**Background**

Integrators who build dispensing, marking and inspection cells need a fast two-axis gantry stage. It carries a tool over flat work that lies still. Each stage is fitted to one customer's site, inside the integrator's interlocked guard. A stage that needs rework on site, or special services, loses the order to another.

**Goals**

- Stroke 800 mm across and 600 mm front to back.
- 1 m/s and 1.6 g on both axes with a 10 kg tool, at full acceleration for up to 15% of the time.
- Repeatability within ±1 µm and straightness within 10 µm.
- Room for work 800 x 600 mm in plan and 180 mm high.
- 30 stages a year, at a build cost of no more than €30,000 each.

**Constraints**

- It must fit within 1,600 mm wide, 1,200 mm deep and 1,300 mm high, with all motion and cables inside.
- Mass up to 1,200 kg.
- Customers' fixtures bolt down with M6 screws on a 200 mm grid, five by five. Tools bolt on with M5 screws over a 160 x 160 mm field, at 40 mm across and 80 mm up.
- Supply is single-phase 230 V, 16 A, with no more than 2,400 W drawn. There is no compressed air. The host commands the stage over Ethernet and stops it on two channels.
- It works in a dry, clean hall at 18 to 25 °C.
- The maker is a small builder of precision machines. Its milling holds 0.02 mm over a metre. Two fitters assemble each stage by hand, with a one-tonne hoist.

**Design reasoning**

**What 1.6 g asks for**

1.6 g is 15.7 m/s². I estimate the carriage at 8.5 kg, so with the tool it is 18.5 kg and needs 18.5 × 15.7 = 290 N. I allow 325 N with friction and chain drag. The bridge without its carriage comes to about 49 kg. With the carriage at one end of its stroke, the nearer side carries 49/2 + 18.5 × 978/1,156 = 40 kg. That is 630 N, and I allow 650 N.

A ball screw is the cheap drive. At 20 mm lead it must turn at 3,000 rpm, and a 20 mm screw with a metre between bearings is good for about 2,600. A thicker one would do, but it adds inertia, and its heat and wear work against 1 µm. I take linear motors. Ironless ones need two rows of magnets, so the cost aim settles on iron-core motors with a single row. With no compressed air, the guides are preloaded ball rails.

One Y motor would have to sit at one side, because the work fills the middle, and the far end of the beam would lag. So there are two, rated 300 N with 830 N peak each. X has 175 N and 475 N. At 15% duty the effective forces are 650 × √0.15 = 252 N and 325 × √0.15 = 126 N, both under the ratings.

**Where the magnets pull**

An iron core is drawn to its track with some 1.8 kN at a 1 mm gap, an estimate still to be tested. A motor lying flat outside each rail would put that on the ball blocks. It would also add two 75 mm tracks to a 1,430 mm machine, leaving 20 mm of the width. I stand the Y tracks upright on the inner faces of the two side bases. The two pulls then oppose each other through the beam.

Depth follows from the stroke: 600 + 240 of saddle + 2 × 55 for stop lips, pads and overrun = 950 mm of side base. A 1,280 x 1,170 x 150 mm granite slab carries both bases and the work, so tool and work share one reference. It reaches 670 mm forward of the bases' middle, and its fixture grid sits 200 mm forward. A slab of 1,000 mm would end at 500 mm, and give the work its full depth only for tools whose point stands up to 42 mm ahead of the plate. The slab weighs 672 kg. The whole stage, about 1,030 kg, is too heavy for the one-tonne hoist, so slab and stand are lifted apart, and the slab gets M16 inserts in its sides.

The side bases are milled from 6061 plate. Granite uprights would need a bonded insert for each of 44 track screws and 15 rail screws a side, which the price doesn't bear. Rails follow their seats and milling holds only 0.02 mm, so undersides, rail seats and shoulders are ground.

**A beam that grows**

The beam is a four-cell 6063 extrusion, 1,234 mm long and 190 mm high. Its section of about 7,250 mm² gives 24 kg. A solid block of 150 x 190 mm would start at 95 kg and couldn't be hollowed this way. Rail seats are ground on its front, 160 mm apart, with the X track sunk between them.

At rated current I expect the coils to warm the beam by up to 28 K, still to be tested. Between the rails it then grows 1,156 × 23.4e-6 × 28 = 0.76 mm. Two rigid saddles would press that into the ball blocks. So the left saddle fixes the beam, and the right one carries it on four pads, each on a leaf 2 mm thick and 43 mm long, cut from the saddle itself. The leaves lie along Y, so they are stiff to thrust and soft to growth. Bending gives 3 × 71,700 × 2 × 0.76 / 43² = 177 MPa. Weight and setting errors come on top, which is too close to the 240 MPa of 6061, so this saddle is 7075-T6 at 460 MPa.

The right coil hangs from the beam and moves toward its track. Hung from the saddle it would escape this growth, but the pulls would no longer balance through the beam. I keep it on the beam and set its cold gap to 1.5 mm, against 1.0 on the left. Growth at the coil's face is 1,130 × 23.4e-6 × 28 = 0.74 mm, which leaves 0.76 mm before deflection and setting errors. A slotted shim behind the coil, nominally 1 mm, takes up the build's tolerances. Two dowels under each base, 330 mm apart, keep bolt play out of the span. The wider gap costs force, so the Y magnets are N48H where X has N42H.

**Motors from one lamination**

All three cores use the same stamped lamination, six teeth facing eight poles. Y stacks 104 sheets (52 mm) and X 60 (30 mm). That makes 268 a stage and 8,040 a year, enough to justify one die but not two. Steel bars in slots behind the teeth take the mounting screws, so the iron itself is clamped. Windings, magnets, rails, scales, read heads, drives, controller and chains are bought. Coil cases, motor brackets and the tool plate are milled, and yokes are sawn from flat bar and ground.

**Stand and stops**

The stand is welded from 140 and 100 mm square tube. The slab rests on four rubber pads only 3 mm thick, which can't take up a twisted frame, so the four head plates are faced to one plane after welding. The pads are about 50 kN/mm stiff in shear. A full Y move pushes back with 67.5 × 15.7 = 1,060 N and sways the slab 0.02 mm. An M16 keeper at each leg holds it in transport.

Limit switches act 2 mm past each stroke and polyurethane pads 5 mm past. An overrun at 1 m/s squeezes a Y pad 11 mm, or 15 mm under peak thrust. The screw heads in the pad lie 20 mm deep.

**Cables**

A 106 mm wide chain on a tray beside the left side base serves the bridge, and a 56 mm one on the beam's rear step serves the carriage. Their bend radii are 88 and 66 mm, 11 and 8 diameters of the 8 mm motor cable. Every motor and feedback lead passes a plug on the bridge, and the X leads pass another on the carriage, so a coil or read head can be changed without pulling cable through a chain. Drives and switchgear stand on a panel inside the stand, and a two-channel relay cuts all three drives.

**Putting it together**

Stand, panel, slab; then side bases, rails and saddles. The bridge is built on the bench and lowered onto dowels. Each Y coil goes in before its own magnets. The right gap is gauged to the bare track seat and shimmed with the coil's screws slack. Each track comes in two segments, fitted with the coil pushed over the other half, so no segment is brought in against the coil's pull. Service runs the same way in reverse.

**Check against the brief**

- Strokes 800 and 600 mm: met.
- 1 m/s: met; at 60 N/A a Y phase makes 60 / 3 = 20 V at that speed, of the 325 / √6 = 133 V that the bus gives.
- 1.6 g with 10 kg: met by the force ratings, 325 of 475 N on X and 650 of 830 N on Y, but missed above about 0.65 m/s when both axes accelerate at once, under the power cap below. The right motor's force at its wide cold gap is to be tested.
- 15% duty: met by calculation; heating to be tested.
- Repeatability: missed on both axes as the beam warms. The encoders read to 0.1 µm, but the X scale rides on the beam and at the stroke's far end drifts by up to 978 × 23.4e-6 × 28 = 0.64 mm. In Y the tool plate's face stands 140 mm ahead of the read heads and drifts by up to 140 × 23.4e-6 × 28 = 0.09 mm. The Y scales ride on the aluminium side bases, where a kelvin can stretch the stroke by 600 × 23.4e-6 = 14 µm. One kelvin already moves the X scale's far end 23 µm, so fine work must wait until the beam's heat has settled. A sensor on the carriage must then correct both axes anew from marks on the granite, at both ends of both strokes and clear of the work; how often has to be tested. The sensor's kind and place, its leads through both chains and the places of the marks have still to be worked out.
- Straightness: to be tested with a cold beam, and missed with a warm one. The steel rails on its front grow half as much as the aluminium, which I estimate bows it by 3 µm per kelvin over the stroke, as long as the rails don't slip. Steel strips on the beam's back must balance this; their size has still to be worked out.
- Work space: met, with 204 mm under the tool plate and 854 mm between the motor brackets. In depth the plate's face travels from 458 mm in front of the bases' middle to 142 mm behind it, and an overrun adds 20 mm in front. With 510 mm taken up behind the middle, the envelope leaves a tool 1,200 - 510 - 478 = 212 mm ahead of the plate. Its point then reaches 458 + 212 = 670 mm forward, which is where the slab ends.
- Envelope: met, at 1,430 wide, about 1,180 deep with the earth wires, and about 1,160 high over the cable arch, for tools that reach up to 212 mm ahead of the plate.
- Mass: met, at about 1,030 kg, and a rated 1,050 kg.
- Fixture grid and tool pattern: met, though two of the grid's five rows lie outside the tool's reach.
- Supply: 3 × 750 W drives and a 100 W supply make 2,350 W. True input, with losses, is to be tested. At full rating the 50 W left won't cover them, so the controller caps the drives' combined output at 2,000 W, which leaves 300 W. That costs acceleration. With both axes at 1.6 g, Y takes some 1,100 N with friction and X 325 N, or 1,425 W at 1 m/s. The cold coils, at 1.43 Ω a phase on Y and 1.02 Ω on X, add 2 × 3 × 1.43 × 9.6² + 3 × 1.02 × 9.7² = 1,080 W. So 1.6 g lasts up to (2,000 - 1,080) / 1,425 = 0.65 m/s; warm coils lower that, and can touch Y alone. A store on the drives' DC bus, to carry such peaks, has still to be worked out. The 16 A isn't shown: it needs a power factor of 2,400 / (230 × 16) = 0.65, which plain rectifiers can miss. If the drives' input current proves too high, a line choke must be added.
- Air, Ethernet and two-channel stop: met; nothing uses air, the panel has an Ethernet port and the safety relay takes both channels.
- Hall at 18 to 25 °C: set at 18 °C, the right gap loses up to another 1,130 × 23.4e-6 × 7 = 0.19 mm and keeps 0.57 mm; the right gap, warm, is to be tested.
- One-tonne hoist: met; the heaviest lift is the 672 kg slab.
- 30 a year with two fitters: not costed; the hours per stage must be added up.
- €30,000: not costed; parts and work need quotes. Iron-core motors, ball rails, an extruded beam and one lamination die serve it.

Some weak spots remain, and the danger of a runaway stays open. A hall near 40 °C would use up most of the right motor's running gap. The stops take an overrun, not a runaway over the full stroke; against that the drives must trip. A bridge that breaks its stops could hurt someone, so these trips must be tested on each axis, also with a read head unplugged. The rails have only their blocks' wipers, so dirty work needs covers from the integrator. The right saddle is slow to mill, and the tray ties rely on adhesive mounts.

The model that follows has neither the carriage's sensor and its marks nor the store on the drives' bus. They, the beam's bow, the input current, the costs and the tests of the trips hold up its release.

design.py (build123d, millimetres) builds the pieces and their assembly, and ends with product, the parts list, where each made piece names the folder of its shop programs. Its other words: bodies: what moves as one, the first standing still; joins: how the copies of a body hold; joints: a tree, each at 0 in the pose drawn; loops: pins that close a linkage; cables: drawn only; order: each copy with the way it comes from, and how far; show: about six seconds of the product at work; carries: the load of its use; yearly: how many are made in a year; spec: the ratings, loads, sizes and flows of such a product; drives: what moves each axis; tools: tool points with their payload. Part 1 of 4:

FILE: design.py
"""H-type linear motor gantry on granite: X 800 mm, Y 600 mm, 1 m/s, 1.6 g."""
import math
from functools import cache

from build123d import *


UP, DOWN, RIGHT, LEFT, REAR, FRONT = (0, 0, 1), (0, 0, -1), (1, 0, 0), (-1, 0, 0), (0, 1, 0), (0, -1, 0)
BOTH = (-1, 1)
ABOVE, BELOW = (Align.CENTER, Align.CENTER, Align.MIN), (Align.CENTER, Align.CENTER, Align.MAX)


def row(count, pitch, middle=0):
    return [middle + (k - (count - 1) / 2) * pitch for k in range(count)]


# ---- Axes
X_STROKE, Y_STROKE = 800, 600
X_AT, Y_AT = 5, 40  # carriage and bridge, from mid-stroke
TO_LIMIT, TO_STOP = 2, 5  # past each end of a stroke

# ---- Screws and pins; screws are A4-80, set with medium threadlocker where they go into metal, except at the earth lugs
PITCH = {3: 0.5, 4: 0.7, 5: 0.8, 6: 1, 10: 1.5, 16: 2, 20: 2.5}
CLEARANCE = {3: 3.4, 4: 4.5, 5: 5.5, 6: 6.6}
COUNTERBORE = {4: 8, 5: 10, 6: 11}
CAP_HEAD = {3: (5.5, 2.5), 4: (7, 3), 5: (8.5, 4), 6: (10, 5), 16: (24, 14)}  # ISO 4762: head, key
BUTTON_D, BUTTON_H, BUTTON_KEY = 7.6, 2.2, 2.5  # ISO 7380 M4
LOCK_NUT_AF, LOCK_NUT_H = 7, 5  # ISO 10511 M4
WASHER_BORE, WASHER_D, WASHER_T = 6.4, 12, 1.6  # ISO 7089 M6
KEEPER_WASHER = (17, 30, 3)  # ISO 7089 M16
DOWEL_D, DOWEL_L, DOWEL_OUT, LEAD_IN = 6, 20, 7, 0.5  # ISO 2338 m6
DOWEL_TIGHT, DOWEL_SLIP, DOWEL_FREE = 5.98, 6.03, 6.2  # in beam and side bases one pin of a pair locates, the other leaves room to square up
PIN_D, PIN_L, PIN_TIGHT, PIN_FREE = 4, 12, 3.98, 4.2  # ISO 2338 m6, under the tracks

# ---- Stand
STAND_W, STAND_D = 1124, 840
LEG, TUBE, TUBE_R = 140, 100, 10
TUBE_WALL, VENT_D = 8, 7
LEG_X, LEG_Y = (STAND_W - LEG) / 2, (STAND_D - LEG) / 2
STAND_PLATE = 20
LEG_Z, LEG_L, TUBE_Z = 100, 390, 152
LONG_TUBE, SIDE_TUBE = STAND_W - 2 * LEG, STAND_D - 2 * LEG
MIDDLE_TUBE, CROSS_TUBE = STAND_W - 2 * TUBE, (STAND_D - 3 * TUBE) / 2
CROSS_Y = (TUBE + CROSS_TUBE) / 2
HEAD_PLATE, HEAD_PLATE_T = 210, 27
HEAD_PLATE_SKIM = 3  # milled off the four plates after welding, to one plane within 0.1, so that the slab lies untwisted on all its pads
HEAD_EARTHS = [(-88, 88), (88, -88)]
CASTOR_W, CASTOR_D, CASTOR_Z = 140, 115, 112
CASTOR_HOLES = [(-x, -y, STAND_PLATE) for x in (60, 120) for y in (25, 85)]  # M10 for transport castors
FOOT_D, FOOT_H, FOOT_M, FOOT_TOP = 86, 20, 20, 125
NUT_AF, NUT_H = 30, 18  # ISO 4032 M20
SLAB_PAD, SLAB_PAD_T = 200, 3  # 50 kN/mm in shear: a 1.6 g move sways the slab 0.02 mm, at about 40 Hz
KEEPER_AT, KEEPER_HOLE = -82, 21  # an M16 bolt at each leg, set snug, stops the slab sideways and holds it in transport

# ---- Granite
SLAB_W, SLAB_D, SLAB_T, SLAB_EDGE = 1280, 1170, 150, 3
SLAB_Y = -85  # its middle: the slab reaches forward under the point of any tool that fits the envelope
SLAB_TOP = LEG_Z + LEG_L + HEAD_PLATE_T + SLAB_PAD_T + SLAB_T
INSERT_D, INSERT_L, INSERT_THREAD, INSERT_GROOVES = 14, 28, 17, (10, 18)
INSERT_SUNK = 0.5  # below the lapped top, so that side bases and work bear on the stone; their M6 screws take 6 N m, for the epoxy's sake
LIFT_D, LIFT_L, LIFT_THREAD, LIFT_GROOVES = 36, 60, 32, (20, 32, 44)
GROOVE_W, GROOVE_DEEP = 2, 1  # keys for the epoxy
BOND = 0.1
DOWEL_SEAT, DOWEL_PILOT = DOWEL_L - DOWEL_OUT, 20  # in the inserts that locate the side bases; the template holds their pins within 0.05
TABLE_GRID = [(x, y, 0) for x in row(5, 200) for y in row(5, 200, -200)]
LIFT_Y = row(2, 500, SLAB_Y)

# ---- Profile rails: width, height, waist, screw, its hole, counterbore and depth, length, holes
RAIL = {20: (20, 17.5, 14.6, 5, 6, 9.5, 8.5, 880, 15), 15: (15, 15, 11, 4, 4.5, 7.5, 5.3, 1110, 19)}
RAIL_PITCH, RAIL_CAP_T = 60, 1.1
RAIL_CHAMFER = 0.5  # along the foot, as sold: it clears the corner that the wheel leaves at a shoulder
RAIL_CAP_OVER = 0.08  # caps are sold 0.15 over the counterbore and drawn partly squeezed
# Ball blocks: height, gap, width, length, steel length, hole pitch along and across, thread depth
BLOCK = {20: (30, 4.6, 44, 77.5, 50.5, 36, 32, 6), 15: (28, 4.3, 34, 61.4, 39.4, 26, 26, 5)}
Y_BLOCKS, X_BLOCKS = row(2, 130), row(2, 180)
SHOULDER_H, SHOULDER_W = 3, 5

# ---- Linear motors: x along the travel, z up from the track's seat; six teeth face eight poles
POLE, TOOTH_PITCH, TEETH = 21, 28, 6
YOKE_T, MAGNET_T, MAGNET_W, COVER_T, COVER_R, AIR_GAP = 5.7, 5, 16, 0.3, 0.5, 1
# The beam grows toward the right track as it warms, so the Y2 coil has that much more gap when cold.
# The shim behind it is picked in steps of 0.1, with the bridge bolted down, and sets this gap within 0.05
GROWTH_ROOM, SHIM_T = {-1: 0, 1: 0.5}, {-1: 0, 1: 1}  # left, right
SHIM_R = 3
MAGNET_L, SKEW = {"Y": 50, "X": 28}, {"Y": 5, "X": 8}  # skew and end teeth hold the cogging to 1 % of the rated force
COMB_T, COMB_PLAY = 1, 0.2
COIL_FACE = YOKE_T + MAGNET_T + COVER_T + AIR_GAP
TRACK_W, TRACK_ROWS, TRACK_POLES = {"Y": 75, "X": 50}, {"Y": 62, "X": 40}, {"Y": 22, "X": 28}
SEGMENT_L = {axis: poles * POLE - 0.6 for axis, poles in TRACK_POLES.items()}
COIL_L, COIL_T, COIL_W, COIL_ROWS = 190, 49, {"Y": 74, "X": 52}, {"Y": 40, "X": 20}
COIL_BACK = COIL_FACE + COIL_T
STACK = {"Y": 52, "X": 30}  # width of the core
CASE_NOSE, CASE_END, CASE_SIDE, CASE_R = 120, 8, 3, 6  # the nose holds the chamber in which the cable is connected
CORE_L, CORE_H, BACK_IRON, TOOTH_W, LAMINATION = 180, 45, 16, 14, 0.5
END_TOOTH_W, END_TOOTH_LIFT = 4, 3
CORE_BACK = COIL_FACE + CORE_H
CORE_BAR_W, CORE_BAR_T, SLOT_W, SLOT_H, SLOT_LIP = 10, 6, 10.2, 6.8, 3  # a steel bar in a T-slot behind each tooth takes two mounting screws
WINDING_PLAY, WINDING_BUILD, WINDING_H, WINDING_SUNK = 0.25, 6.25, 28, 1  # twice the play across the stack
WINDING_TOP = COIL_FACE + WINDING_SUNK + WINDING_H
THERMISTOR, THERMISTOR_AT = (4, 4, 2.5), (4.5, 4)  # from a tooth's middle and the core's side
CHAMBER_FLOOR, CASE_EARTH = COIL_BACK - CASE_END, (98, 16)
LEAD_Y, LEAD_Z, GRIP_D, GRIP_OUT = -10, 36, 12, 8
HALL_AT, HALL_PITCH = 140, 2 * POLE / 3  # 120 electrical degrees apart, each sensor whole pole pairs from a tooth of its phase
HALL_L, HALL_W, HALL_H, HALL_WALL, HALL_FLANGE, HALL_FLANGE_T = 42, 23, 15, 2, 38, 4
BOARD_L, BOARD_W, BOARD_T, BOARD_PLUG, HALL_GRIP_D = 39, 18, 1, (7, 2), 9
HALL_HOLES = [(CASE_NOSE, y, COIL_FACE + HALL_H / 2) for y in row(2, 30)]
HALL_EXIT = (HALL_AT + BOARD_PLUG[0], BOARD_PLUG[1], COIL_FACE + HALL_H)

# ---- Side base: x outward from the rail's centre line, z up from the granite
RAIL_X = 578
BASE_L, BASE_H = 950, 175
FOOT_IN, FOOT_OUT, BASE_FOOT = -52, 39, 20
STEP_IN, STEP_H = -35, 34
WALL_IN, TRACK_SEAT, WALL_OUT, BAND_OUT, BAND_Z = -23, -13, 18, 19, 140
RECESS_LOW, RECESS_HIGH, Y_TRACK_Z = 66, 152, 113
BOLT_PITCH, BOLTS = 110, 9
RIB_W, RIB_KNEE, RIB_SLOPE, RIB_R = 52, 40, 30, 6
RIB_TOP = RIB_KNEE + (FOOT_OUT - WALL_OUT) / math.tan(math.radians(RIB_SLOPE))
BASE_BOLTS = [(x, y, BASE_FOOT) for x in (-43, 29) for y in row(BOLTS, BOLT_PITCH)]
BASE_DOWELS = [(0, y, 0) for y in row(2, 3 * BOLT_PITCH)]  # under the rail: these, not the bolts, set the span
TOOLING_HOLES = [(BAND_OUT, y, 159) for y in row(2, 926)]
FOOT_HOLE = (FOOT_IN, -20, 12)
BASE_EARTH = [(-43, y, BASE_FOOT) for y in row(2, 916)]  # the rear one is used

# ---- Stops and pads: an overrun at 1 m/s squeezes a Y pad 11 mm at 3.2 kN (15 mm under peak thrust), an X pad 8 mm at 2.3 kN;
# the screws' heads lie 20 deep. The drives trip on overspeed, following error or a feedback fault, so no axis arrives much faster.
PAD_L, PAD_W, PAD_T, PAD_SINK, PAD_HOLES = 36, 36, 16, 24, row(2, 16)
STOP_T, STOP_LIP, STOP_LOW, STOP_TOP = 19, 14, 126, 220
Y_PAD_Z = STOP_TOP - PAD_T / 2  # level with the saddle; the grease nipple passes under the pad
STOP_MID = (WALL_IN + BAND_OUT) / 2
STOP_HOLES, STOP_SINK = [(x, 162) for x in row(2, 24, STOP_MID)], 6.5

# ---- Scales and read heads: x along the scale, z out of its face, y toward the limit switch
SCALE_W, SCALE_T, SCALE_L = 6, 0.3, {"Y": 700, "X": 885}
Y_SCALE_Z, Y_HEAD_AT, X_SCALE_Z, X_HEAD_AT = 157, -18, 57, 85
HEAD_L, HEAD_W, HEAD_GAP, HEAD_TOP, SWITCH_W = 36, 8, 1.1, 14, 6
HEAD_HOLES, HEAD_HOLE_Z = row(2, 24), 9
LIMIT_MAGNET, REFERENCE_MARK, REFERENCE_IN = (14, 5, 1.5), (15, 5, 1.5), 3  # the mark lies across the scale, so far inside the stroke's end
HANGER_IN, HANGER_TOP = 4, Y_SCALE_Z - BASE_H - BLOCK[20][0]
HANGER_FLANGE, HANGER_FLANGE_W, HANGER_FLANGE_T, HANGER_HOLES = 56, 10, 4, row(2, 47)  # screwed from below
HANGER_HOLE, HANGER_HOLE_Z = 5.2, HANGER_IN + HANGER_FLANGE_W / 2  # 0.6 either way on M4: the head is set on a 0.8 shim

# ---- Bridge: y from the middle of the saddles, z up from the beam's underside
SADDLE_T, SADDLE_W, SADDLE_IN, SADDLE_R = 15, 52, -45, 6
SADDLE_L = BASE_L - 2 * (STOP_LIP + PAD_L + TO_STOP) - Y_STROKE
SADDLE_SINK = 8
BEAM_Z = SLAB_TOP + BASE_H + BLOCK[20][0] + SADDLE_T
BEAM_L, BEAM_H, CAP_T = 1234, 190, 3
BEAM_END = BEAM_L / 2 + CAP_T
SADDLE_OUT = BEAM_END - RAIL_X
BEAM_FRONT, BEAM_BACK, LEDGE_BACK, LEDGE_H = -90, -10, 60, 90
X_SEAT, X_TRACK_Z, X_RECESS = -77, 107.5, 75
X_RAIL_Z = row(2, 160, 100)
BEAM_FLOOR, BEAM_FACE, BEAM_WEB, BEAM_WALL, LEDGE_T, CELL_R = 12, 12, 10, 6, 8, 3
BEAM_CELLS = [
    [(BEAM_FRONT + BEAM_FACE, BEAM_FLOOR), (BEAM_BACK - BEAM_WALL, BEAM_FLOOR), (BEAM_BACK - BEAM_WALL, 60), (BEAM_FRONT + BEAM_FACE, 60)],
    [(X_SEAT + BEAM_WEB, 66), (BEAM_BACK - BEAM_WALL, 66), (BEAM_BACK - BEAM_WALL, 148), (X_SEAT + BEAM_WEB, 148)],
    [(BEAM_FRONT + BEAM_FACE, 154), (BEAM_BACK - BEAM_WALL, 154), (BEAM_BACK - BEAM_WALL, 173), (-27, 184), (-61, 184), (-70, 175), (BEAM_FRONT + BEAM_FACE, 175)],
    [(BEAM_BACK, BEAM_FLOOR), (LEDGE_BACK - BEAM_WALL, BEAM_FLOOR), (LEDGE_BACK - BEAM_WALL, LEDGE_H - LEDGE_T), (BEAM_BACK, LEDGE_H - LEDGE_T)],
]
CAP_HOLES = [(-72, 183), (-17, 183), (-72, 98), (-76, 7), (53, 7)]
CAP_VENT, CAP_VENT_D = (-28, 166), 4.5
BEAM_TIES, HEAD_TIE_X, BEAM_TIE_Z = row(5, 190), 565, 66  # the Y leads are tied to the beam's back
BEAM_EARTH = (-575, BEAM_BACK, 130)
SADDLE_BOLTS = [(x, y) for x in (-37, 32) for y in (-66, 42)]  # from below, either side of the base's wall
SADDLE_DOWELS = [(-37, y) for y in (-81, 53)]
# The left saddle fixes the beam. The right one carries it on four corner pads, each on a leaf that lets the beam grow
# as it warms
LEAF_T, LEAF_L, LEAF_Y, WINDOW_W, SLIT_W, RELIEF = 2, 43, row(2, 53, -12), 6, 3, 0.5
LEAF_WINDOWS, LEAF_SLITS = (SADDLE_IN + LEAF_T + WINDOW_W / 2, SADDLE_OUT - LEAF_T - WINDOW_W / 2), (-27.5, 24.5)
BRACKET_X = {s: RAIL_X + TRACK_SEAT - GROWTH_ROOM[s] - COIL_BACK - SHIM_T[s] for s in BOTH}
BRACKET_H, BRACKET_REACH, BRACKET_TOE, BRACKET_WALL, BRACKET_FLANGE, BRACKET_R = 144, 76, 20, 12, 15, 11
BRACKET_BOLTS = [(-x, y) for x in (30, 62) for y in row(2, 84)]
BRACKET_DOWELS = [(-46, y) for y in row(2, 54)]
Y_COIL_Z = SLAB_TOP + Y_TRACK_Z - BEAM_Z
X_STOP_W, X_STOP_H, X_STOP_BASE, X_STOP_SINK = 28, 66, 51, 20
X_STOP_AT = BEAM_L / 2 - X_STOP_W
X_STOP_HOLES = [(x, z) for x in row(2, 14, X_STOP_W / 2) for z in row(2, 51)]

# ---- Carriage: x from its middle, y and z as on the bridge
SPACER_L, SPACER_W, SPACER_T, SPACER_SINK = 240, 38, 20, 8
PLATE_W, PLATE_T, PLATE_LOW, PLATE_TOP, EAR_H, EAR_R = 256, 20, -16, 206, 60, 3.5
PLATE_BACK = BEAM_FRONT - BLOCK[15][0] - SPACER_T
PLATE_FACE = PLATE_BACK - PLATE_T
EAR_W = 2 * (X_STOP_AT - PAD_L - TO_STOP) - X_STROKE
SPACER_BOLTS, PLATE_SINK, COIL_SINK, KEY_HOLE = row(7, 35), 5.5, 8, 8.5
TOOL_Z = 71
TOOL_HOLES = [(x, PLATE_FACE, z) for x in row(5, 40) for z in row(3, 80, TOOL_Z)]  # M5 over 160 x 160
X_HEAD_BOLTS, X_HEAD_SINK = (62, 90), 6  # from below, so that the read head comes out with the tool plate in place
BAR_TIE, BAR_TIE_TURN = (113, 13, SPACER_W / 2), -22
PLATE_EARTH = (88, PLATE_BACK, 146)
TOP_W, TOP_T, TOP_BACK, TOP_SINK = 140, 8, 2, 4.5
TOP_BOLTS = [(x, PLATE_BACK - PLATE_T / 2) for x in row(4, 36)]
TOP_EDGE_HOLES = row(2, 14, -48)
HOOD_T, HOOD_W, HOOD_TOE, HOOD_Y, HOOD_BACK, HOOD_Z = 2, 126, -30, -8, 70, 261  # the chain bracket; places are mid-sheet
HOOD_LEFT, HOOD_LOW, HOOD_TAB = -88, 203, 0
HOOD_BOLTS = [(x, -22) for x in row(4, 30)]
HOOD_PLUG_Y, HOOD_PLUG_Z = (48, 18), 227  # power, feedback

# ---- Cable chains: width, height, links, bend radius
CHAIN = {"Y": (106, 35, 16, 88), "X": (56, 28, 16, 66)}
LINK, CHEEK, CHEEK_PLAY, LINK_PIN, BAR_W, BAR_T, LINK_BEND = 45, 3, 0.2, 10, 15, 3, 42
END_L, END_CHEEK, END_T, END_PROUD, END_HOLE, END_PITCH = 45, 28, 6, 0.5, 34, {"Y": 76, "X": 34}
LINK_RIM, LINK_NOTCH, BAR_HOLE = 5, 4, 4
TINES, TINE_W, TINE_T, TINE_L = {"Y": row(3, 29), "X": [0]}, 17, 3, 9  # the moving end's comb, to which the cables are tied
Y_CHAIN_X, Y_CHAIN_FIXED, Y_CHAIN_MOVING = -692, 33, -9
X_CHAIN_Y, X_CHAIN_FIXED, X_CHAIN_MOVING = 26, -10, 66

# ---- Trays, shelf and plugs
TRAY_L, TRAY_W, TRAY_T, TRAY_Z, TRAY_LIP, TRAY_SKIRT = 890, 194, 4, 772, 25, 25
TRAY_X = -RAIL_X - WALL_OUT
TRAY_BOLTS, TRAY_BOLT_DROP = row(5, 200), 13
STIFFENER_W, STIFFENER_H, STIFFENER_WALL, STIFFENER_L, STIFFENERS = 50, 15, 1.5, 180, row(4, 200)
X_TRAY_FROM, X_TRAY_T, X_TRAY_LIP = -550, 2, 14
X_TRAY_BOLTS = [(x, X_CHAIN_Y) for x in (-520, -280, 595)]
X_TRAY_EARTH = (-490, 15)
SHELF_T, SHELF_OUT, SHELF_IN, SHELF_FRONT, SHELF_BACK = 6, -748, -555, 5, 155
SHELF_BOLTS = [(x, y) for x in (-600, -570) for y in (16, 42)]
SHELF_HOLES = [(x, 148) for x in row(2, 20, -725)]
SHELF_TIE = (-585, 126)
PLUG_PLATE_W, PLUG_PLATE_H, PLUG_PLATE_T, PLUG_PLATE_FOOT, PLUG_PLATE_RIM = 86, 110, 2, 28, 12
PLUG_PLATE_X, PLUG_PLATE_Y = -670, 96
PLUG_PLATE_BOLTS = [(x, 12) for x in row(2, 27)]
PLUG_COLUMNS, PLUG_ROWS = row(3, 27), (34, 84)
# Feedback plugs: D-sub shell A to IEC 60807-3. Sheet and jack posts hold the flanges 6.8 apart, as when fully mated.
DSUB_PITCH, DSUB_CUTOUT, POST_AF, POST_H = 33.3, (28.8, 11.4), 5, 4.8
DSUB_NOSE, DSUB_SHROUD, DSUB_MOUTH = (24.6, 7.9, 6.2), (26.1, 9.2, 6), (25.25, 8.36)
DSUB_W, DSUB_T, DSUB_SHOULDER, DSUB_NECK, DSUB_L = 41, 16, 17, 17, 38
# Motor plugs: a latching, touch-proof kind, with its key in another place for each axis
POWER_W, POWER_T, POWER_WALL, POWER_FLANGE = 24, 15, 2, 5
POWER_BACK, POWER_SHROUD, POWER_MATE, POWER_L = 14, 16, 13, 34  # from the back of the sheet
POWER_CUTOUT, POWER_KEY = (24.6, 16.8), {"Y1": -6, "Y2": 6, "X": 0}

# ---- Electrical panel: origin on the middle of the stand's cross
PANEL_Z = TUBE_Z + TUBE / 2
PANEL_T, PANEL_L, PANEL_LEFT, PANEL_RIGHT, PANEL_H = 5, 450, -168, 97, 275
GUSSET_W, GUSSET_H, GUSSET_SNIP, GUSSET_Y = 110, 95, 6, 217
PANEL_CROSS_BOLT, PANEL_MIDDLE_BOLTS = (33, 150), (-70, 70)
DRIVE_Y, DRIVE_Z = row(3, 90, 85), 125
# Units screwed to the upright: width, height, depth, side, places (y, z)
UNIT = {"Servo drive": (60, 150, 160, -1, [(y, DRIVE_Z) for y in reversed(DRIVE_Y)]),
        "Motion controller": (60, 130, 90, -1, [(-170, 105)]),
        "Host port": (26, 40, 32, -1, [(-95, 150)]),
        "Power supply": (60, 150, 65, 1, [(-155, 115)]),
        "Mains filter": (50, 90, 45, 1, [(178, 140)])}
UNIT_TAB, UNIT_TAB_T = 18, 3.5
DRIVE_PLUGS = {"Supply plug": (55, 14, 30, 18), "Motor plug": (15, 14, 30, 18), "Feedback plug": (-45, 15, 34, 30)}  # height on the drive, size
DIN_L, DIN_Y, DIN_Z, DIN_HOLES = 220, 30, 145, row(2, 200)  # EN 60715 rail, 35 x 7.5
DIN_W, DIN_H, DIN_WEB, DIN_T = 35, 7.5, 27, 1
MODULE = {"Safety relay": (22.5, 96, 100, -20), "Contactor": (45, 78, 85, 28), "Circuit breaker": (36, 86, 72, 80)}  # width, height, depth, y
DUCT_W, DUCT_H, DUCT_L, DUCT_T, DUCT_X, DUCT_HOLES = 65, 80, 394, 2, -9, row(2, 120)
DUCT_SLOTS, DUCT_SLOT_W = row(19, 20), 8
INLET, INLET_AT, INLET_HOLES = (36, 60, 45), (68, 175), row(2, 76)
GROMMET_Y, GROMMET_Z, GROMMET_D, GROMMET_BORE = [y + 15 for y in reversed(DRIVE_Y)] + [-155], 232, 15, 11
GUARD_T, GUARD_Z, GUARD_W, GUARD_DROP = 1.5, 254, 112, 80  # roof and apron over the switchgear
GUARD_BOLTS = [(y, 267) for y in row(3, 190)]
LUG_L, LUG_D, LUG_T = 18, 6, 1
PANEL_EARTHS, UPRIGHT_EARTHS = {"supply": (78, 62), "to stand": (60, 62)}, {"to drives": (-60, 40), "to tray": (215, 90), "to bridge": (215, 160)}
STAND_EARTH, TRAY_EARTH = (165, 25), (-104, 400)

# ---- Cables
TRAY_CABLES = 6  # from the tray to their middles
POWER_D, ENCODER_D, SENSOR_D, HALL_D, LIMIT_D, MAINS_D, CONTROL_D, EARTH_D, NET_D, WIRE_D = 8, 6, 6, 4, 3, 6.5, 4, 3.5, 5, 0.9
CORE_D, SENSOR_WIRE_D = 2, 0.8
TIE_W, TIE_T, TIE_SPAN, TIE_EYE, TIE_EYE_T = 4.8, 1.2, 25, 8, 2  # a screwed tie has its eye so far beside its cables


# ---- Features that many pieces share
def on(points, out):
    """Places on a face, with z pointing out of it."""
    return [Plane(origin=p, z_dir=out).location for p in points]


def block(x0, x1, y0, y1, z0, z1, mode=Mode.ADD):
    with Locations(((x0 + x1) / 2, (y0 + y1) / 2, (z0 + z1) / 2)):
        Box(abs(x1 - x0), abs(y1 - y0), abs(z1 - z0), mode=mode)


def drilled(points, out, d, deep):
    with Locations(*on(points, out)):
        Cylinder(d / 2, deep, align=BELOW, mode=Mode.SUBTRACT)


def tapped(points, out, m, deep, pilot=None):
    """A thread, and its tap drill four pitches deeper or as deep as given."""
    drilled(points, out, m - PITCH[m], pilot or deep + 4 * PITCH[m])
    drilled(points, out, m, deep)


def tapped_through(points, out, m, wall):
    drilled(points, out, m, wall)


def counterbored(points, out, m, deep, sink):
    drilled(points, out, CLEARANCE[m], deep)
    drilled(points, out, COUNTERBORE[m], sink)


def reamed(points, out, d, deep, pilot=None):
    if pilot:
        drilled(points, out, round(d - 0.2, 1), pilot)
    drilled(points, out, d, deep)
    with Locations(*on(points, out)):
        Cone(d / 2, d / 2 + LEAD_IN, LEAD_IN, align=BELOW, mode=Mode.SUBTRACT)


def outline(plane, corners):
    with BuildSketch(plane) as sketch:
        with BuildLine():
            Polyline(*corners, close=True)
        make_face()
    return sketch.sketch


def bent(plane, corners, t, r):
    """The section of a sheet t thick about a middle line, with inside radius r."""
    with BuildSketch(plane) as sketch:
        with BuildLine():
            FilletPolyline(*corners, radius=r + t / 2)
        trace(line_width=t)
    return sketch.sketch


def rail_holes(size):
    return row(RAIL[size][8], RAIL_PITCH)


def block_holes(size, blocks=(0,)):
    along, across = BLOCK[size][5:7]
    return [(a, b) for at in blocks for a in row(2, along, at) for b in row(2, across)]


def track_holes(axis, segments=2):
    return [(a, b) for a in row(segments * TRACK_POLES[axis] // 2, 2 * POLE) for b in row(2, TRACK_ROWS[axis])]


def track_pins(axis, segments=2):
    """Two pins along one edge of each segment, so that it seats only one way round."""
    poles = TRACK_POLES[axis]
    return [(a, -TRACK_ROWS[axis] / 2) for at in row(segments, poles * POLE) for a in row(2, (poles - 4) * POLE, at)]


def coil_holes(axis):
    return [(a, b) for a in row(TEETH, TOOTH_PITCH) for b in row(2, COIL_ROWS[axis])]


def end_holes(axis):
    return row(2, END_PITCH[axis])


def plug_cutouts(plane, places, size, deep):
    with BuildSketch(plane) as sketch:
        with Locations(*places):
            RectangleRounded(*size, 1, rotation=90)
            SlotCenterToCenter(DSUB_PITCH, 3.2, rotation=90)  # the screw holes run into the window, as a laser leaves no web so thin
    extrude(sketch.sketch, amount=deep, both=True, mode=Mode.SUBTRACT)


# ---- Stand
def square_tube(plane, size, length):
    with BuildSketch(plane) as section:
        RectangleRounded(size, size, TUBE_R)
        RectangleRounded(size - 2 * TUBE_WALL, size - 2 * TUBE_WALL, TUBE_R - TUBE_WALL, mode=Mode.SUBTRACT)
    extrude(section.sketch, amount=length / 2, both=True)


def stand_tube(length, threads=(), earth=None):
    with BuildPart() as tube:
        square_tube(Plane.YZ, TUBE, length)
        drilled([(0, 0, -TUBE / 2)], DOWN, VENT_D, TUBE_WALL)  # weld vent
        if threads:
            tapped_through([(x, y, TUBE / 2) for x, y in threads], UP, 6, TUBE_WALL)
        if earth:
            tapped_through([(*earth, TUBE / 2)], UP, 4, TUBE_WALL)
    return tube.part


def make_leg():
    with BuildPart() as leg:
        square_tube(Plane.XY, LEG, LEG_L)
    return leg.part


def make_long_tube():
    return stand_tube(LONG_TUBE)


def make_side_tube():
    return stand_tube(SIDE_TUBE)


def make_middle_tube():
    return stand_tube(MIDDLE_TUBE, [(x, 0) for x in PANEL_MIDDLE_BOLTS], STAND_EARTH)


def make_cross_tube():
    return stand_tube(CROSS_TUBE, [(PANEL_CROSS_BOLT[1] - CROSS_Y, -PANEL_CROSS_BOLT[0] * s) for s in BOTH])


def make_foot_plate():
    with BuildPart() as plate:
        with BuildSketch():
            RectangleRounded(LEG, LEG, TUBE_R)
        extrude(amount=STAND_PLATE)
        tapped_through([(0, 0, STAND_PLATE)], UP, FOOT_M, STAND_PLATE)
    return plate.part


def make_head_plate():
    with BuildPart() as plate:
        with BuildSketch():
            RectangleRounded(HEAD_PLATE, HEAD_PLATE, 5)
        extrude(amount=HEAD_PLATE_T)
        drilled([(KEEPER_AT, KEEPER_AT, 0)], DOWN, KEEPER_HOLE, HEAD_PLATE_T)
        tapped([(x, y, 0) for x, y in HEAD_EARTHS], DOWN, 4, 9)
    return plate.part


def make_castor_plate():
    notch = LEG - TUBE + 2
    with BuildPart() as plate:
        extrude(outline(Plane.XY, [(-CASTOR_W, -CASTOR_D), (0, -CASTOR_D), (0, -notch), (-notch, -notch), (-notch, 0), (-CASTOR_W, 0)]), amount=STAND_PLATE, dir=UP)
        tapped_through(CASTOR_HOLES, UP, 10, STAND_PLATE)
    return plate.part


def make_levelling_foot():
    with BuildPart() as foot:
        r = FOOT_D / 2
        revolve(outline(Plane.XZ, [(0, 0), (r - 3, 0), (r - 3, 7), (r, 7), (r, FOOT_H - 4), (NUT_AF * 0.7, FOOT_H), (0, FOOT_H)]), Axis.Z)
        fillet([e for e in foot.edges().filter_by(GeomType.CIRCLE) if e.radius > r - 1], 2.5)
    return foot.part


def make_foot_stem():
    with BuildPart() as stem:
        with BuildSketch(Plane.XY.offset(FOOT_H)):
            RegularPolygon(NUT_AF / 2, 6, major_radius=False)
        extrude(amount=NUT_H)
        with BuildSketch(Plane.XY.offset(FOOT_H)):
            Circle(FOOT_M / 2)
        extrude(amount=FOOT_TOP - FOOT_H)
        chamfer(stem.edges().sort_by(Axis.Z)[-1], 1.5)
    return stem.part


def make_foot_nut():
    with BuildPart() as nut:
        with BuildSketch():
            RegularPolygon(NUT_AF / 2, 6, major_radius=False)
            Circle(FOOT_M / 2, mode=Mode.SUBTRACT)
        extrude(amount=NUT_H)
    return nut.part


def make_slab_pad():
    with BuildPart() as pad:
        with BuildSketch():
            RectangleRounded(SLAB_PAD, SLAB_PAD, 10)
            with Locations((KEEPER_AT, KEEPER_AT)):
                Circle(KEEPER_HOLE / 2, mode=Mode.SUBTRACT)
        extrude(amount=SLAB_PAD_T)
    return pad.part


# ---- Granite
INSERTS = TABLE_GRID + [(s * (RAIL_X + x), y, 0) for s in BOTH for x, y, _ in BASE_BOLTS]
SLAB_DOWELS = [(s * (RAIL_X + x), y, 0) for s in BOTH for x, y, _ in BASE_DOWELS]
KEEPERS = [(sx * (LEG_X + KEEPER_AT), sy * (LEG_Y + KEEPER_AT), -SLAB_T) for sx in BOTH for sy in BOTH]


def lift_points(s):
    return [(s * SLAB_W / 2, y, -SLAB_T / 2) for y in LIFT_Y]


def make_granite_slab():
    with BuildPart() as slab:
        with Locations((0, SLAB_Y)):
            Box(SLAB_W, SLAB_D, SLAB_T, align=BELOW)
        chamfer(slab.edges(), SLAB_EDGE)
        drilled(INSERTS + SLAB_DOWELS, UP, INSERT_D + 2 * BOND, INSERT_SUNK + INSERT_L)
        for s in BOTH:
            drilled(lift_points(s), (s, 0, 0), LIFT_D + 2 * BOND, LIFT_L)
        drilled(KEEPERS, DOWN, LIFT_D + 2 * BOND, LIFT_L)
    return slab.part


def insert_blank(d, length, grooves):
    with BuildPart() as insert:
        Cylinder(d / 2, length, align=BELOW)
        chamfer(insert.edges().sort_by(Axis.Z)[-1], LEAD_IN)
        with BuildSketch(*[Plane.XY.offset(-z) for z in grooves]):
            Circle(d / 2)
            Circle(d / 2 - GROOVE_DEEP, mode=Mode.SUBTRACT)
        extrude(amount=GROOVE_W, mode=Mode.SUBTRACT)
    return insert.part


def bonded_insert(d, length, m, thread, grooves):
    blank = insert_blank(d, length, grooves)
    with BuildPart() as insert:
        add(blank)
        tapped([(0, 0, 0)], UP, m, thread)
        Cone(m / 2, m / 2 + LEAD_IN, LEAD_IN, align=BELOW, mode=Mode.SUBTRACT)
    return insert.part


def make_table_insert():
    return bonded_insert(INSERT_D, INSERT_L, 6, INSERT_THREAD, INSERT_GROOVES)


def make_lifting_insert():
    return bonded_insert(LIFT_D, LIFT_L, 16, LIFT_THREAD, LIFT_GROOVES)


def make_dowel_insert():
    blank = insert_blank(INSERT_D, INSERT_L, INSERT_GROOVES)
    with BuildPart() as insert:
        add(blank)
        reamed([(0, 0, 0)], UP, DOWEL_TIGHT, DOWEL_SEAT, DOWEL_PILOT)
    return insert.part


# ---- Side bases and their stops
def make_side_base():
    section = [(FOOT_IN, 0), (FOOT_OUT, 0), (FOOT_OUT, RIB_KNEE), (WALL_OUT, RIB_TOP), (WALL_OUT, BAND_Z), (BAND_OUT, BAND_Z), (BAND_OUT, BASE_H),
               (WALL_IN, BASE_H), (WALL_IN, RECESS_HIGH), (TRACK_SEAT, RECESS_HIGH), (TRACK_SEAT, RECESS_LOW), (WALL_IN, RECESS_LOW),
               (WALL_IN, STEP_H), (STEP_IN, STEP_H), (STEP_IN, BASE_FOOT), (FOOT_IN, BASE_FOOT)]
    rail_w, rail_l = RAIL[20][0], RAIL[20][7]
    with BuildPart() as base:
        extrude(outline(Plane.XZ, section), amount=BASE_L / 2, both=True)
        with BuildSketch(Plane.YZ.offset(WALL_OUT)):  # bolt pockets, which leave the ribs
            with Locations(*[(y, BASE_FOOT) for y in row(BOLTS, BOLT_PITCH) + row(2, BASE_L)]):
                RectangleRounded(BOLT_PITCH - RIB_W, RIB_TOP, RIB_R, align=(Align.CENTER, Align.MIN))
        extrude(amount=FOOT_OUT, mode=Mode.SUBTRACT)
        block(WALL_IN, -rail_w / 2, -rail_l / 2, rail_l / 2, BASE_H, BASE_H + SHOULDER_H)  # the rail's datum shoulder, ground with its seat
        drilled(BASE_BOLTS, UP, CLEARANCE[6], BASE_FOOT)
        reamed(BASE_DOWELS[:1], DOWN, DOWEL_SLIP, DOWEL_OUT + 1, DOWEL_OUT + 3)
        drilled(BASE_DOWELS[1:], DOWN, DOWEL_FREE, DOWEL_OUT + 1)
        tapped([(0, y, BASE_H) for y in rail_holes(20)], UP, 5, 13)
        tapped([(TRACK_SEAT, y, Y_TRACK_Z + z) for y, z in track_holes("Y")], LEFT, 4, 11)
        reamed([(TRACK_SEAT, y, Y_TRACK_Z - z) for y, z in track_pins("Y")], LEFT, PIN_TIGHT, PIN_L / 2, PIN_L)
        tapped([FOOT_HOLE], LEFT, 4, 8)
        tapped(BASE_EARTH, UP, 4, 9)
        tapped([(WALL_OUT, y, TRAY_Z - TRAY_BOLT_DROP - SLAB_TOP) for y in TRAY_BOLTS], RIGHT, 5, 11)
        drilled(TOOLING_HOLES, RIGHT, 12, 3.5)
        for s in BOTH:
            tapped([(x, s * BASE_L / 2, z) for x, z in STOP_HOLES], (0, s, 0), 6, 15)
    return base.part


def make_y_stop():
    with BuildPart() as stop:
        block(WALL_IN, BAND_OUT, 0, STOP_T, STOP_LOW, STOP_TOP)
        block(WALL_IN, BAND_OUT, -STOP_LIP, 0, BASE_H, STOP_TOP)
        with BuildSketch(Plane.XZ):  # follows the track's recess
            with Locations((TRACK_SEAT, RECESS_HIGH)):
                RectangleRounded(40, 40, EAR_R, align=Align.MAX)
        extrude(amount=-STOP_T, mode=Mode.SUBTRACT)
        counterbored([(x, STOP_T, z) for x, z in STOP_HOLES], REAR, 6, STOP_T, STOP_SINK)
        tapped([(STOP_MID + x, -STOP_LIP, Y_PAD_Z) for x in PAD_HOLES], FRONT, 4, 11, STOP_LIP + STOP_T)
    return stop.part


def make_y_stop_mirrored():
    stop = make_y_stop()
    with BuildPart() as other:
        mirror(stop, about=Plane.XZ)
    return other.part


def make_stop_pad():
    with BuildPart() as pad:
        Box(PAD_W, PAD_T, PAD_L, align=ABOVE)
        counterbored([(x, 0, PAD_L) for x in PAD_HOLES], UP, 4, PAD_L, PAD_SINK)
    return pad.part


# ---- Profile rails and ball blocks
def rail_section(size, play=0):
    width, h, waist = RAIL[size][:3]
    w, n = width / 2 + play, waist / 2 + play
    half = [(w - RAIL_CHAMFER, 0), (w, RAIL_CHAMFER), (w, h * 0.45), (n, h * 0.58), (n, h * 0.68), (w, h * 0.8), (w, h * 0.95 + play), (w - h * 0.05, h + play)]
    return outline(Plane.YZ, half + [(-y, z) for y, z in reversed(half)])


def profile_rail(size):
    _, h, _, _, hole, head, sink, length, _ = RAIL[size]
    with BuildPart() as rail:
        extrude(rail_section(size), amount=length / 2, both=True)
        with Locations(*[(x, 0, h) for x in rail_holes(size)]):
            CounterBoreHole(hole / 2, head / 2, sink)
    return rail.part


def ball_block(size):
    h, gap, w, length, steel, _, _, deep = BLOCK[size]
    with BuildPart() as runner:
        block(-steel / 2, steel / 2, -w / 2, w / 2, gap, h)
        chamfer(runner.edges().filter_by(Axis.X).group_by(Axis.Z)[-1], 0.6)
        block(-length / 2, length / 2, 0.5 - w / 2, w / 2 - 0.5, gap, h - 1)  # ball returns and wipers
        with Locations(*on([(length / 2, 0, h - 6)], RIGHT)):  # grease nipple
            Cylinder(3.5, 3, align=ABOVE)
            Cylinder(1.8, 6, align=ABOVE)
            with Locations((0, 0, 5)):
                Cone(3, 2, 4, align=ABOVE)
        with Locations(*[at for s in BOTH for at in on([(s * length / 2, y, h / 2) for y in row(2, w - 10)], (s, 0, 0))]):  # wiper screws
            Cylinder(2.2, 1.2, align=ABOVE)
        extrude(rail_section(size, 0.05), amount=length / 2, both=True, mode=Mode.SUBTRACT)
        drilled([(x, y, h) for x, y in block_holes(size)], UP, RAIL[size][3], deep)
    return runner.part


def rail_cap(size):
    with BuildPart() as cap:
        Cylinder((RAIL[size][5] + RAIL_CAP_OVER) / 2, RAIL_CAP_T, align=BELOW)
    return cap.part


def make_y_rail():
    return profile_rail(20)


def make_x_rail():
    return profile_rail(15)


def make_y_block():
    return ball_block(20)


def make_x_block():
    return ball_block(15)


def make_y_rail_cap():
    return rail_cap(20)


def make_x_rail_cap():
    return rail_cap(15)


# ---- Linear motors
def track_yoke(axis):
    with BuildPart() as yoke:
        Box(SEGMENT_L[axis], TRACK_W[axis], YOKE_T, align=ABOVE)
        drilled([(x, y, YOKE_T) for x, y in track_holes(axis, 1)], UP, CLEARANCE[4], YOKE_T)
        drilled([(x, y, YOKE_T) for x, y in track_pins(axis, 1)], UP, PIN_FREE, YOKE_T)
    return yoke.part


def magnet_comb(axis):
    """A window for each magnet holds pitch and skew. The end magnets lie in open ones, against which their neighbours draw them"""
    with BuildPart() as comb:
        with BuildSketch():
            Rectangle(SEGMENT_L[axis] - MAGNET_W, TRACK_W[axis])
            with GridLocations(POLE, 1, TRACK_POLES[axis], 1):
                Rectangle(MAGNET_W + COMB_PLAY, MAGNET_L[axis] + COMB_PLAY, rotation=SKEW[axis], mode=Mode.SUBTRACT)
            with Locations(*track_holes(axis, 1)):
                Circle(CLEARANCE[4] / 2, mode=Mode.SUBTRACT)
            with Locations(*track_pins(axis, 1)):
                Circle(PIN_FREE / 2, mode=Mode.SUBTRACT)
        extrude(amount=COMB_T)
    return comb.part


def track_magnet(axis):
    with BuildPart() as magnet:
        Box(MAGNET_W, MAGNET_L[axis], MAGNET_T, align=ABOVE)
    return magnet.part


def track_cover(axis):
    y, top, low = STACK[axis] / 2 + COVER_R + COVER_T / 2, YOKE_T + MAGNET_T + COVER_T / 2, YOKE_T + COMB_T + 0.2
    with BuildPart() as cover:
        extrude(bent(Plane.YZ, [(-y, low), (-y, top), (y, top), (y, low)], COVER_T, COVER_R), amount=SEGMENT_L[axis] / 2, both=True)
    return cover.part


def case_pocket(axis, mode):
    """The room for the core, and the shallower chamber beyond it."""
    start = CASE_SIDE - COIL_L / 2
    for end, floor in ((-start, CORE_BACK), (CASE_NOSE - CASE_END, CHAMBER_FLOOR)):
        with BuildSketch(Plane.XY.offset(COIL_FACE)) as pocket:
            with Locations(((start + end) / 2, 0)):
                RectangleRounded(end - start, COIL_W[axis] - 2 * CASE_SIDE, CASE_R)
        extrude(pocket.sketch, amount=floor - COIL_FACE, mode=mode)


def core_section():
    hanging = (Align.CENTER, Align.MAX)
    with BuildSketch(Plane.XZ) as comb:
        with Locations((0, CORE_BACK)):
            Rectangle(CORE_L, BACK_IRON, align=hanging)
            with GridLocations(CORE_L - END_TOOTH_W, 1, 2, 1):
                Rectangle(END_TOOTH_W, CORE_H - END_TOOTH_LIFT, align=hanging)
            with GridLocations(TOOTH_PITCH, 1, TEETH, 1):
                Rectangle(TOOTH_W, CORE_H, align=hanging)
                Rectangle(CLEARANCE[5], SLOT_LIP, align=hanging, mode=Mode.SUBTRACT)
                with Locations((0, -SLOT_LIP)):
                    Rectangle(SLOT_W, SLOT_H, align=hanging, mode=Mode.SUBTRACT)
    return comb.sketch


def core_bar(axis):
    with BuildPart() as bar:
        Box(CORE_BAR_W, STACK[axis], CORE_BAR_T, align=BELOW)
        tapped_through([(0, y, 0) for y in row(2, COIL_ROWS[axis])], UP, 5, CORE_BAR_T)
    return bar.part

def winding_section(axis, teeth):
    along, across = TOOTH_W + 2 * WINDING_PLAY, STACK[axis] + 4 * WINDING_PLAY
    with BuildSketch(Plane.XY.offset(COIL_FACE + WINDING_SUNK)) as turns:
        with GridLocations(TOOTH_PITCH, 1, teeth, 1):
            RectangleRounded(along + 2 * WINDING_BUILD, across + 2 * WINDING_BUILD, WINDING_BUILD)
            if teeth == 1:
                Rectangle(along, across, mode=Mode.SUBTRACT)
    return turns.sketch


def coil_case(axis):
    with BuildPart() as case:
        block(-COIL_L / 2, CASE_NOSE, -COIL_W[axis] / 2, COIL_W[axis] / 2, COIL_FACE, COIL_BACK)
        case_pocket(axis, Mode.SUBTRACT)
        chamfer(case.edges().group_by(Axis.Z)[0], LEAD_IN)
        drilled([(x, y, COIL_BACK) for x, y in coil_holes(axis)], UP, CLEARANCE[5], COIL_BACK - CORE_BACK)
        tapped_through([(*CASE_EARTH, COIL_BACK)], UP, 4, CASE_END)
        tapped_through(HALL_HOLES, RIGHT, 3, CASE_END)
        drilled([(CASE_NOSE, LEAD_Y, LEAD_Z)], RIGHT, GRIP_D, CASE_END)
    return case.part


def coil_winding(axis):
    with BuildPart() as winding:
        extrude(winding_section(axis, 1), amount=WINDING_H)
    return winding.part


def coil_potting(axis):
    with BuildPart() as resin:
        case_pocket(axis, Mode.ADD)
        extrude(core_section(), amount=STACK[axis] / 2, both=True, mode=Mode.SUBTRACT)
        extrude(winding_section(axis, TEETH), amount=WINDING_H, mode=Mode.SUBTRACT)
        # The resin also closes round the bars, wires, thermistors and earth lug in these two rooms
        block(-CORE_L / 2, CASE_NOSE, -COIL_W[axis] / 2, COIL_W[axis] / 2, WINDING_TOP, COIL_BACK, Mode.SUBTRACT)
        block(CORE_L / 2, CASE_NOSE, -COIL_W[axis] / 2, COIL_W[axis] / 2, LEAD_Z - GRIP_D, COIL_BACK, Mode.SUBTRACT)
    return resin.part


def snap_grommet(hole, bore, wall, out):
    r = hole / 2
    with BuildPart() as grommet:
        revolve(outline(Plane.XZ, [(bore / 2, out), (r - 0.5, out), (r + 2, 2), (r + 2, 0), (r, 0), (r, -wall), (r + 0.7, -wall), (r - 0.5, -wall - 2), (bore / 2, -wall - 2)]), Axis.Z)
    return grommet.part


def make_cord_grip():
    return snap_grommet(GRIP_D, POWER_D, CASE_END, GRIP_OUT)


def make_hall_grip():
    return snap_grommet(HALL_GRIP_D, HALL_D, HALL_WALL, 4)


def make_thermistor():
    with BuildPart() as bead:
        Box(*THERMISTOR, align=ABOVE)
    return bead.part


def make_y_core_bar():
    return core_bar("Y")


def make_x_core_bar():
    return core_bar("X")


def make_y_magnet_comb():
    return magnet_comb("Y")


def make_x_magnet_comb():
    return magnet_comb("X")


def make_y_yoke():
    return track_yoke("Y")


def make_x_yoke():
    return track_yoke("X")


def make_y_magnet():
    return track_magnet("Y")


def make_x_magnet():
    return track_magnet("X")


def make_y_track_cover():
    return track_cover("Y")


def make_x_track_cover():
    return track_cover("X")


def make_y_coil_case():
    return coil_case("Y")


def make_x_coil_case():
    return coil_case("X")


def make_core_lamination():
    with BuildPart() as sheet:
        extrude(core_section(), amount=LAMINATION / 2, both=True)
    return sheet.part


def make_y_winding():
    return coil_winding("Y")


def make_x_winding():
    return coil_winding("X")


def make_y_potting():
    return coil_potting("Y")


def make_x_potting():
    return coil_potting("X")


def make_hall_housing():
    """A sleeve that the board slides into; the coil case shuts its mouth."""
    deep, groove = HALL_L - HALL_WALL, BOARD_W / 2 + 0.3
    with BuildPart() as housing:
        block(0, HALL_L, -HALL_W / 2, HALL_W / 2, 0, HALL_H)
        block(0, HALL_FLANGE_T, -HALL_FLANGE / 2, HALL_FLANGE / 2, 0, HALL_H)
        block(0, deep, -groove, groove, HALL_WALL, HALL_WALL + BOARD_T + 0.4, Mode.SUBTRACT)
        block(0, deep, 1 - groove, groove - 1, HALL_WALL, HALL_H - HALL_WALL, Mode.SUBTRACT)
        chamfer(housing.faces().sort_by(Axis.X)[0].inner_wires()[0].edges(), 0.3)
        drilled([(0, y, HALL_H / 2) for _, y, _ in HALL_HOLES], LEFT, CLEARANCE[3], HALL_FLANGE_T)
        drilled([(HALL_EXIT[0] - CASE_NOSE, HALL_EXIT[1], HALL_H)], UP, HALL_GRIP_D, HALL_WALL)
    return housing.part


def make_hall_board():
    with BuildPart() as board:
        Box(BOARD_L, BOARD_W, BOARD_T, align=ABOVE)
    return board.part


# ---- Encoders and limits
def tape_scale(axis):
    with BuildPart() as tape:
        Box(SCALE_L[axis], SCALE_W, SCALE_T, align=ABOVE)
    return tape.part


def make_y_scale():
    return tape_scale("Y")


def make_x_scale():
    return tape_scale("X")


def sensor_body(y0, y1, gap):
    with BuildPart() as body:
        block(-HEAD_L / 2, HEAD_L / 2, y0, y1, gap, HEAD_TOP)
        chamfer(body.edges().filter_by(Axis.Y).group_by(Axis.Z)[-1], 1.5)
        drilled([(x, y1, HEAD_HOLE_Z) for x in HEAD_HOLES], REAR, CLEARANCE[3], y1 - y0)
    return body.part


def make_read_head():
    return sensor_body(-HEAD_W / 2, HEAD_W / 2, HEAD_GAP)


def make_limit_switch():
    return sensor_body(HEAD_W / 2, HEAD_W / 2 + SWITCH_W, LIMIT_MAGNET[2] + 1)


def make_limit_magnet():
    with BuildPart() as magnet:
        Box(*LIMIT_MAGNET, align=ABOVE)
    return magnet.part


def make_reference_mark():
    with BuildPart() as mark:
        Box(*REFERENCE_MARK, align=ABOVE)
    return mark.part


def make_y_head_bracket():
    seat, outside = HANGER_IN + HANGER_FLANGE_W, SADDLE_OUT - BAND_OUT
    with BuildPart() as bracket:
        with BuildSketch(Plane.XZ.offset(-HANGER_TOP)) as flange:
            with Locations((0, HANGER_IN)):
                Rectangle(HANGER_FLANGE, HANGER_FLANGE_W, align=(Align.CENTER, Align.MIN))
                Rectangle(HEAD_L, outside - HANGER_IN, align=(Align.CENTER, Align.MIN))
            fillet([v for v in flange.vertices().group_by(Axis.Y)[1] if abs(v.X) < HEAD_L / 2 + 1], SADDLE_R)
        extrude(amount=-HANGER_FLANGE_T)
        block(-HEAD_L / 2, HEAD_L / 2, HANGER_TOP, -HEAD_W / 2, HANGER_IN, outside)
        block(-HANGER_FLANGE / 2, HANGER_FLANGE / 2, HANGER_TOP, HANGER_TOP + RELIEF, seat, outside, Mode.SUBTRACT)  # clears the saddle's leaves
        tapped([(x, -HEAD_W / 2, HEAD_HOLE_Z) for x in HEAD_HOLES], REAR, 3, 9)
        drilled([(x, HANGER_TOP, HANGER_HOLE_Z) for x in HANGER_HOLES], FRONT, HANGER_HOLE, HANGER_FLANGE_T)
    return bracket.part


def make_x_head_bracket():
    low, top = X_RAIL_Z[0] + SPACER_W / 2, X_SCALE_Z - HEAD_W / 2
    with BuildPart() as bracket:
        block(X_HEAD_BOLTS[0] - 8, X_HEAD_AT + HEAD_L / 2, PLATE_BACK + 1, BEAM_FRONT - HANGER_IN, low, top)
        tapped([(X_HEAD_AT + x, BEAM_FRONT - HEAD_HOLE_Z, top) for x in HEAD_HOLES], UP, 3, 9, top - low)
        tapped_through([(x, PLATE_BACK + SPACER_T / 2, top) for x in X_HEAD_BOLTS], UP, 4, top - low)
    return bracket.part


# ---- Bridge
def saddle_plate(corner=0):
    side = BLOCK[20][2] / 2
    with BuildPart() as saddle:
        with BuildSketch() as plan:
            Rectangle(SADDLE_W, SADDLE_L)
            with Locations((SADDLE_IN, BEAM_FRONT)):
                Rectangle(SADDLE_OUT - SADDLE_IN, LEDGE_BACK - BEAM_FRONT, align=Align.MIN)
            if corner:
                fillet([v for v in plan.vertices() if abs(v.X) < SADDLE_W / 2 + 1 and abs(v.Y) < SADDLE_L / 2 - 1], corner)
        extrude(amount=-SADDLE_T)
        block(-SADDLE_W / 2, -side, -SADDLE_L / 2, SADDLE_L / 2, -SADDLE_T, -SADDLE_T - SHOULDER_H)  # the blocks' datum shoulder
        counterbored([(x, y, 0) for y, x in block_holes(20, Y_BLOCKS)], UP, 5, SADDLE_T, SADDLE_SINK)
        tapped_through([(BAND_OUT + HANGER_HOLE_Z, Y_HEAD_AT + y, 0) for y in HANGER_HOLES], UP, 4, SADDLE_T)
        drilled([(x, y, 0) for x, y in SADDLE_BOLTS], UP, CLEARANCE[6], SADDLE_T)
        reamed([(x, y, 0) for x, y in SADDLE_DOWELS], UP, DOWEL_TIGHT, SADDLE_T)
    return saddle.part


def slit_lines():
    """The middle lines of the slits that part the right saddle's pads from its body."""
    ends = [(edge + s * SLIT_W / 2, leaf + s * (LEAF_L - SLIT_W) / 2) for s, edge, leaf in zip(BOTH, (BEAM_FRONT, LEDGE_BACK), LEAF_Y)]
    return [[(window, y0), (x, y0), (x, y1), (window, y1)] for y0, y1 in ends for x, window in zip(LEAF_SLITS, LEAF_WINDOWS)]


def make_right_saddle():
    plate = saddle_plate()
    with BuildPart() as saddle:
        add(plate)
        with BuildSketch():
            with Locations(*[(x, y) for x in LEAF_WINDOWS for y in LEAF_Y]):
                RectangleRounded(WINDOW_W, LEAF_L, SLIT_W / 2)
            for line in slit_lines():
                for a, b in zip(line, line[1:]):
                    SlotCenterPoint((Vector(a) + Vector(b)) / 2, b, SLIT_W)
        extrude(amount=-2 * SADDLE_T, mode=Mode.SUBTRACT)
        block(*LEAF_SLITS, -SADDLE_L / 2, SADDLE_L / 2, -RELIEF, 0, Mode.SUBTRACT)  # only the pads touch the beam
        for y0, y1 in ((-SADDLE_L / 2, BEAM_FRONT), (LEAF_Y[0] - LEAF_L / 2, LEAF_Y[1] + LEAF_L / 2), (LEDGE_BACK, SADDLE_L / 2)):
            block(SADDLE_IN, SADDLE_OUT, y0, y1, -RELIEF, 0, Mode.SUBTRACT)
    return saddle.part


def make_left_saddle():
    saddle = saddle_plate(SADDLE_R)
    with BuildPart() as other:
        mirror(saddle, about=Plane.YZ)
    return other.part


def make_motor_bracket():
    side = [(0, 0), (-BRACKET_REACH, 0), (-BRACKET_REACH, -BRACKET_FLANGE), (-BRACKET_TOE, -BRACKET_H), (0, -BRACKET_H)]
    with BuildPart() as bracket:
        extrude(outline(Plane.XZ, side), amount=COIL_L / 2, both=True)
        with BuildSketch(Plane.YZ.offset(-BRACKET_WALL)):  # the pocket between the cheeks
            with Locations((0, -BRACKET_FLANGE)):
                RectangleRounded(COIL_L - 2 * BRACKET_WALL, 2 * BRACKET_H, BRACKET_R, align=(Align.CENTER, Align.MAX))
        extrude(amount=-BRACKET_REACH, mode=Mode.SUBTRACT)
        drilled([(0, y, Y_COIL_Z + z) for y, z in coil_holes("Y")], RIGHT, CLEARANCE[5], BRACKET_WALL)
        drilled([(x, y, 0) for x, y in BRACKET_BOLTS], UP, CLEARANCE[6], BRACKET_FLANGE)
        reamed([(x, y, 0) for x, y in BRACKET_DOWELS], UP, DOWEL_TIGHT, BRACKET_FLANGE)
    return bracket.part


def make_gap_shim():
    """Two slots run along the coil's rows of screws and stop on the first pair, so it is changed with the coil in place"""
    with BuildPart() as shim:
        with BuildSketch() as plan:
            Rectangle(COIL_L, COIL_W["Y"])
            for x, y in coil_holes("Y")[:2]:
                SlotCenterPoint((COIL_L / 2, y), (x, y), CLEARANCE[5], mode=Mode.SUBTRACT)
            fillet([v for v in plan.vertices() if abs(v.X) > COIL_L / 2 - 1], SHIM_R)
        extrude(amount=SHIM_T[1])
    return shim.part


BEAM_OUTLINE = [(BEAM_FRONT, 0), (LEDGE_BACK, 0), (LEDGE_BACK, LEDGE_H), (BEAM_BACK, LEDGE_H), (BEAM_BACK, BEAM_H), (BEAM_FRONT, BEAM_H)]
X_END_BOLTS = [(X_CHAIN_FIXED - END_HOLE, X_CHAIN_Y + y) for y in end_holes("X")]


def beam_section():
    with BuildSketch(Plane.YZ) as section:
        Polygon(*BEAM_OUTLINE, align=None)
        with Locations((X_SEAT, X_TRACK_Z)):
            Rectangle(X_SEAT - BEAM_FRONT, X_RECESS, align=(Align.MAX, Align.CENTER), mode=Mode.SUBTRACT)
        with Locations(*[(BEAM_FRONT, z - RAIL[15][0] / 2) for z in X_RAIL_Z]):  # the rails' datum shoulders
            Rectangle(SHOULDER_H, SHOULDER_W, align=Align.MAX)
            with Locations((0, 2 * RELIEF)):  # run-out for the wheel
                Rectangle(2 * RELIEF, 6 * RELIEF, mode=Mode.SUBTRACT)
        for cell in BEAM_CELLS:
            with BuildLine():
                FilletPolyline(*cell, radius=CELL_R, close=True)
            make_face(mode=Mode.SUBTRACT)
    return section.sketch
